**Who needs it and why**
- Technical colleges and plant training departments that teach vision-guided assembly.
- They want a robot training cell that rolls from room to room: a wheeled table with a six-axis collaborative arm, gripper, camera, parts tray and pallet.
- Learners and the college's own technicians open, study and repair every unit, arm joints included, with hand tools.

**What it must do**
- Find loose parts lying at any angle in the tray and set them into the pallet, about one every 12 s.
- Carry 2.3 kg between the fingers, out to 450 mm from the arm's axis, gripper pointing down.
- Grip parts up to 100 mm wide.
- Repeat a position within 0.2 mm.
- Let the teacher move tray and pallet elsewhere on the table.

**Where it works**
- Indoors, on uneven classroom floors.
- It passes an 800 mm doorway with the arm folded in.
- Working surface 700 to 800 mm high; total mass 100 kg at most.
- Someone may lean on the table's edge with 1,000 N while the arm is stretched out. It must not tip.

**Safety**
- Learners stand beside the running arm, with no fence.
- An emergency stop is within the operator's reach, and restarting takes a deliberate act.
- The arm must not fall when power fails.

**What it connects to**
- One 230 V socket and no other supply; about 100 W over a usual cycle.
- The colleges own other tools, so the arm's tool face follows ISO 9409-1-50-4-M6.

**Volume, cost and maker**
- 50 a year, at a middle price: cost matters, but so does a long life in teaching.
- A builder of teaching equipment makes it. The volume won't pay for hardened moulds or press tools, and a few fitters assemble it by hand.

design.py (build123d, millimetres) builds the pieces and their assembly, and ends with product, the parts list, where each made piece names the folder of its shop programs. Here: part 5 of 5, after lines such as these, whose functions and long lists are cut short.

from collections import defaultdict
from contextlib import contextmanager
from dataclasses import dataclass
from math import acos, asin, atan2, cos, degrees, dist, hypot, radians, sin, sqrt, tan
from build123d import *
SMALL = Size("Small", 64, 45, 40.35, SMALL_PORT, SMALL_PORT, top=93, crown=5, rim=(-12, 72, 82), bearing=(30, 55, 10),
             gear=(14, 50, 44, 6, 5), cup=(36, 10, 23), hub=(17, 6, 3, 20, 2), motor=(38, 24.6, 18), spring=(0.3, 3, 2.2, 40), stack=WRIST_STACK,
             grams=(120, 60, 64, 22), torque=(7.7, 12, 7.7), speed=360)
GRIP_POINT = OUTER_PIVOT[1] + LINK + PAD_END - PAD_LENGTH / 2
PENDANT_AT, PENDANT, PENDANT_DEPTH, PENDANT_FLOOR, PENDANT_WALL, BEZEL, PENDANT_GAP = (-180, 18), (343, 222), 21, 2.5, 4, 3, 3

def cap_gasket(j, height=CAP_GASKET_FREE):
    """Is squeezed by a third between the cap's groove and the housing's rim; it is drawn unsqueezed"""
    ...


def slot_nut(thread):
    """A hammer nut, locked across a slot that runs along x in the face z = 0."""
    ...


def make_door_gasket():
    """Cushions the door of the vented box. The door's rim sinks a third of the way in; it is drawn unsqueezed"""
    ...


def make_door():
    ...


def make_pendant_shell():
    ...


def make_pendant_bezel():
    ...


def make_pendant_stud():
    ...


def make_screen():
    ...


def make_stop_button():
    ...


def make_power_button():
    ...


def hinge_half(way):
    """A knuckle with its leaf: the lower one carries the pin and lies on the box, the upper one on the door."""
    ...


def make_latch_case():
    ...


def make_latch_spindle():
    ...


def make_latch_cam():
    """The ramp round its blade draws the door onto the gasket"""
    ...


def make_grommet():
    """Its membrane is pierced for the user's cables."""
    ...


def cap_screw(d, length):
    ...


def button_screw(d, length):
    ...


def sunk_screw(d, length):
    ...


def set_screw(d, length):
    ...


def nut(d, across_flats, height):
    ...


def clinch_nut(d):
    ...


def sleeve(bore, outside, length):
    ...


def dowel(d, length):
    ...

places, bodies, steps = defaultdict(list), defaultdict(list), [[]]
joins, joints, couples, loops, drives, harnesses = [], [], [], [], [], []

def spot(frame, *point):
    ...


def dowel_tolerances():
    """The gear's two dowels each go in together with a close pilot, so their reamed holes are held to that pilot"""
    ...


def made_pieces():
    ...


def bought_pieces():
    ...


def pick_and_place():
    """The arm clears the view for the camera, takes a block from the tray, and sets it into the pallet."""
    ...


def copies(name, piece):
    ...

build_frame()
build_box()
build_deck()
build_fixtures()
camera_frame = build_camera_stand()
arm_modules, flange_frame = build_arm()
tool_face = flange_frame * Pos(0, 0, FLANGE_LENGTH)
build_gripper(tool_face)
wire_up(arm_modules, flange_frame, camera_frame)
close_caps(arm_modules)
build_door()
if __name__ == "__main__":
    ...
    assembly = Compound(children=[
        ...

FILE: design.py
        *copies("Small cap gasket", cap_gasket(SMALL)),  # Small cap gasket
        *copies("Door gasket", make_door_gasket()),  # Door gasket
        *copies("Latch cam", make_latch_cam()),  # Latch cam
        *copies("Door", make_door()),  # Door
        *copies("Hinge socket half", hinge_half(1)),  # Hinge socket half
        *copies("Latch case", make_latch_case()),  # Latch case
        *copies("Latch spindle", make_latch_spindle()),  # Latch spindle
        *copies("Panel nut", nut(16, 19, 3)),  # Panel nut
        *copies("Grommet", make_grommet()),  # Grommet
        *copies("Pendant stud", make_pendant_stud()),  # Pendant stud
        *copies("Pendant shell", make_pendant_shell()),  # Pendant shell
        *copies("Pendant bezel", make_pendant_bezel()),  # Pendant bezel
        *copies("Stop button", make_stop_button()),  # Stop button
        *copies("Power button", make_power_button()),  # Power button
        *copies("Screen", make_screen()),  # Screen
        *copies("Rubber foot", sleeve(0, 10, -PENDANT_GAP)),  # Rubber foot
        *copies("Button screw M2.5x6", button_screw(2.5, 6)),  # Button screw M2.5x6
        *copies("Button screw M3x14", button_screw(3, 14)),  # Button screw M3x14
        *copies("Button screw M3x8", button_screw(3, 8)),  # Button screw M3x8
        *copies("Button screw M4x10", button_screw(4, 10)),  # Button screw M4x10
        *copies("Button screw M4x35", button_screw(4, 35)),  # Button screw M4x35
        *copies("Button screw M4x6", button_screw(4, 6)),  # Button screw M4x6
        *copies("Button screw M4x8", button_screw(4, 8)),  # Button screw M4x8
        *copies("Button screw M5x12", button_screw(5, 12)),  # Button screw M5x12
        *copies("Button screw M6x10", button_screw(6, 10)),  # Button screw M6x10
        *copies("Button screw M6x12", button_screw(6, 12)),  # Button screw M6x12
        *copies("Button screw M6x14", button_screw(6, 14)),  # Button screw M6x14
        *copies("Button screw M6x18", button_screw(6, 18)),  # Button screw M6x18
        *copies("Button screw M8x20", button_screw(8, 20)),  # Button screw M8x20
        *copies("Button screw M8x25", button_screw(8, 25)),  # Button screw M8x25
        *copies("Cap screw M2x20", cap_screw(2, 20)),  # Cap screw M2x20
        *copies("Cap screw M2.5x6", cap_screw(2.5, 6)),  # Cap screw M2.5x6
        *copies("Cap screw M2.5x8", cap_screw(2.5, 8)),  # Cap screw M2.5x8
        *copies("Cap screw M3x20", cap_screw(3, 20)),  # Cap screw M3x20
        *copies("Cap screw M4x16", cap_screw(4, 16)),  # Cap screw M4x16
        *copies("Cap screw M4x22", cap_screw(4, 22)),  # Cap screw M4x22
        *copies("Cap screw M4x25", cap_screw(4, 25)),  # Cap screw M4x25
        *copies("Cap screw M4x28", cap_screw(4, 28)),  # Cap screw M4x28
        *copies("Cap screw M5x25", cap_screw(5, 25)),  # Cap screw M5x25
        *copies("Cap screw M6x45", cap_screw(6, 45)),  # Cap screw M6x45
        *copies("Clinch nut M3", clinch_nut(3)),  # Clinch nut M3
        *copies("Clinch nut M4", clinch_nut(4)),  # Clinch nut M4
        *copies("Contact washer M6", sleeve(6.4, 14, 1.6)),  # Contact washer M6
        *copies("Dowel 2x10", dowel(2, 10)),  # Dowel 2x10
        *copies("Dowel 3x10", dowel(3, 10)),  # Dowel 3x10
        *copies("Dowel 3x14", dowel(3, 14)),  # Dowel 3x14
        *copies("Dowel 3x18", dowel(3, 18)),  # Dowel 3x18
        *copies("Dowel 4x20", dowel(4, 20)),  # Dowel 4x20
        *copies("Dowel 4x36", dowel(4, 36)),  # Dowel 4x36
        *copies("Dowel 5x10", dowel(5, 10)),  # Dowel 5x10
        *copies("Dowel 6x10", dowel(6, 10)),  # Dowel 6x10
        *copies("Lock nut M4", nut(4, 7, 5)),  # Lock nut M4
        *copies("Nut M4", nut(4, 7, 3.2)),  # Nut M4
        *copies("Set screw M2x2", set_screw(2, 2)),  # Set screw M2x2
        *copies("Set screw M5x10", set_screw(5, 10)),  # Set screw M5x10
        *copies("Slot nut M4", slot_nut(4)),  # Slot nut M4
        *copies("Slot nut M6", slot_nut(6)),  # Slot nut M6
        *copies("Sunk screw M3x8", sunk_screw(3, 8)),  # Sunk screw M3x8
        *copies("Sunk screw M4x14", sunk_screw(4, 14)),  # Sunk screw M4x14
        *copies("Wide washer M5", sleeve(5.3, 15, 1.2)),  # Wide washer M5
    ])

    product = {
        "name": "Mobile cobot assembly workstation",
        "yearly": 50,
        "pieces": made_pieces() | bought_pieces(),
        "bodies": bodies,
        "joins": joins,
        "joints": joints,
        "loops": loops,
        "couples": couples,
        "drives": drives,
        "tools": [{"on": "Gripper body-1", "at": spot(tool_face, 0, 0, GRIP_POINT), "payload_kg": 2.3}],  # between the pads: 3 kg less the gripper
        "harnesses": harnesses,
        "tolerances": dowel_tolerances(),
        "order": steps[0],
        "show": pick_and_place(),
        # The mass is an estimate: an 11 kg arm with table, box and fixtures. The watts are those of a usual cycle.
        "spec": {"grams": 85000, "volts": 230, "watts": 100, "mates": [["Tool flange-1", "PCD 50"]]},
    }
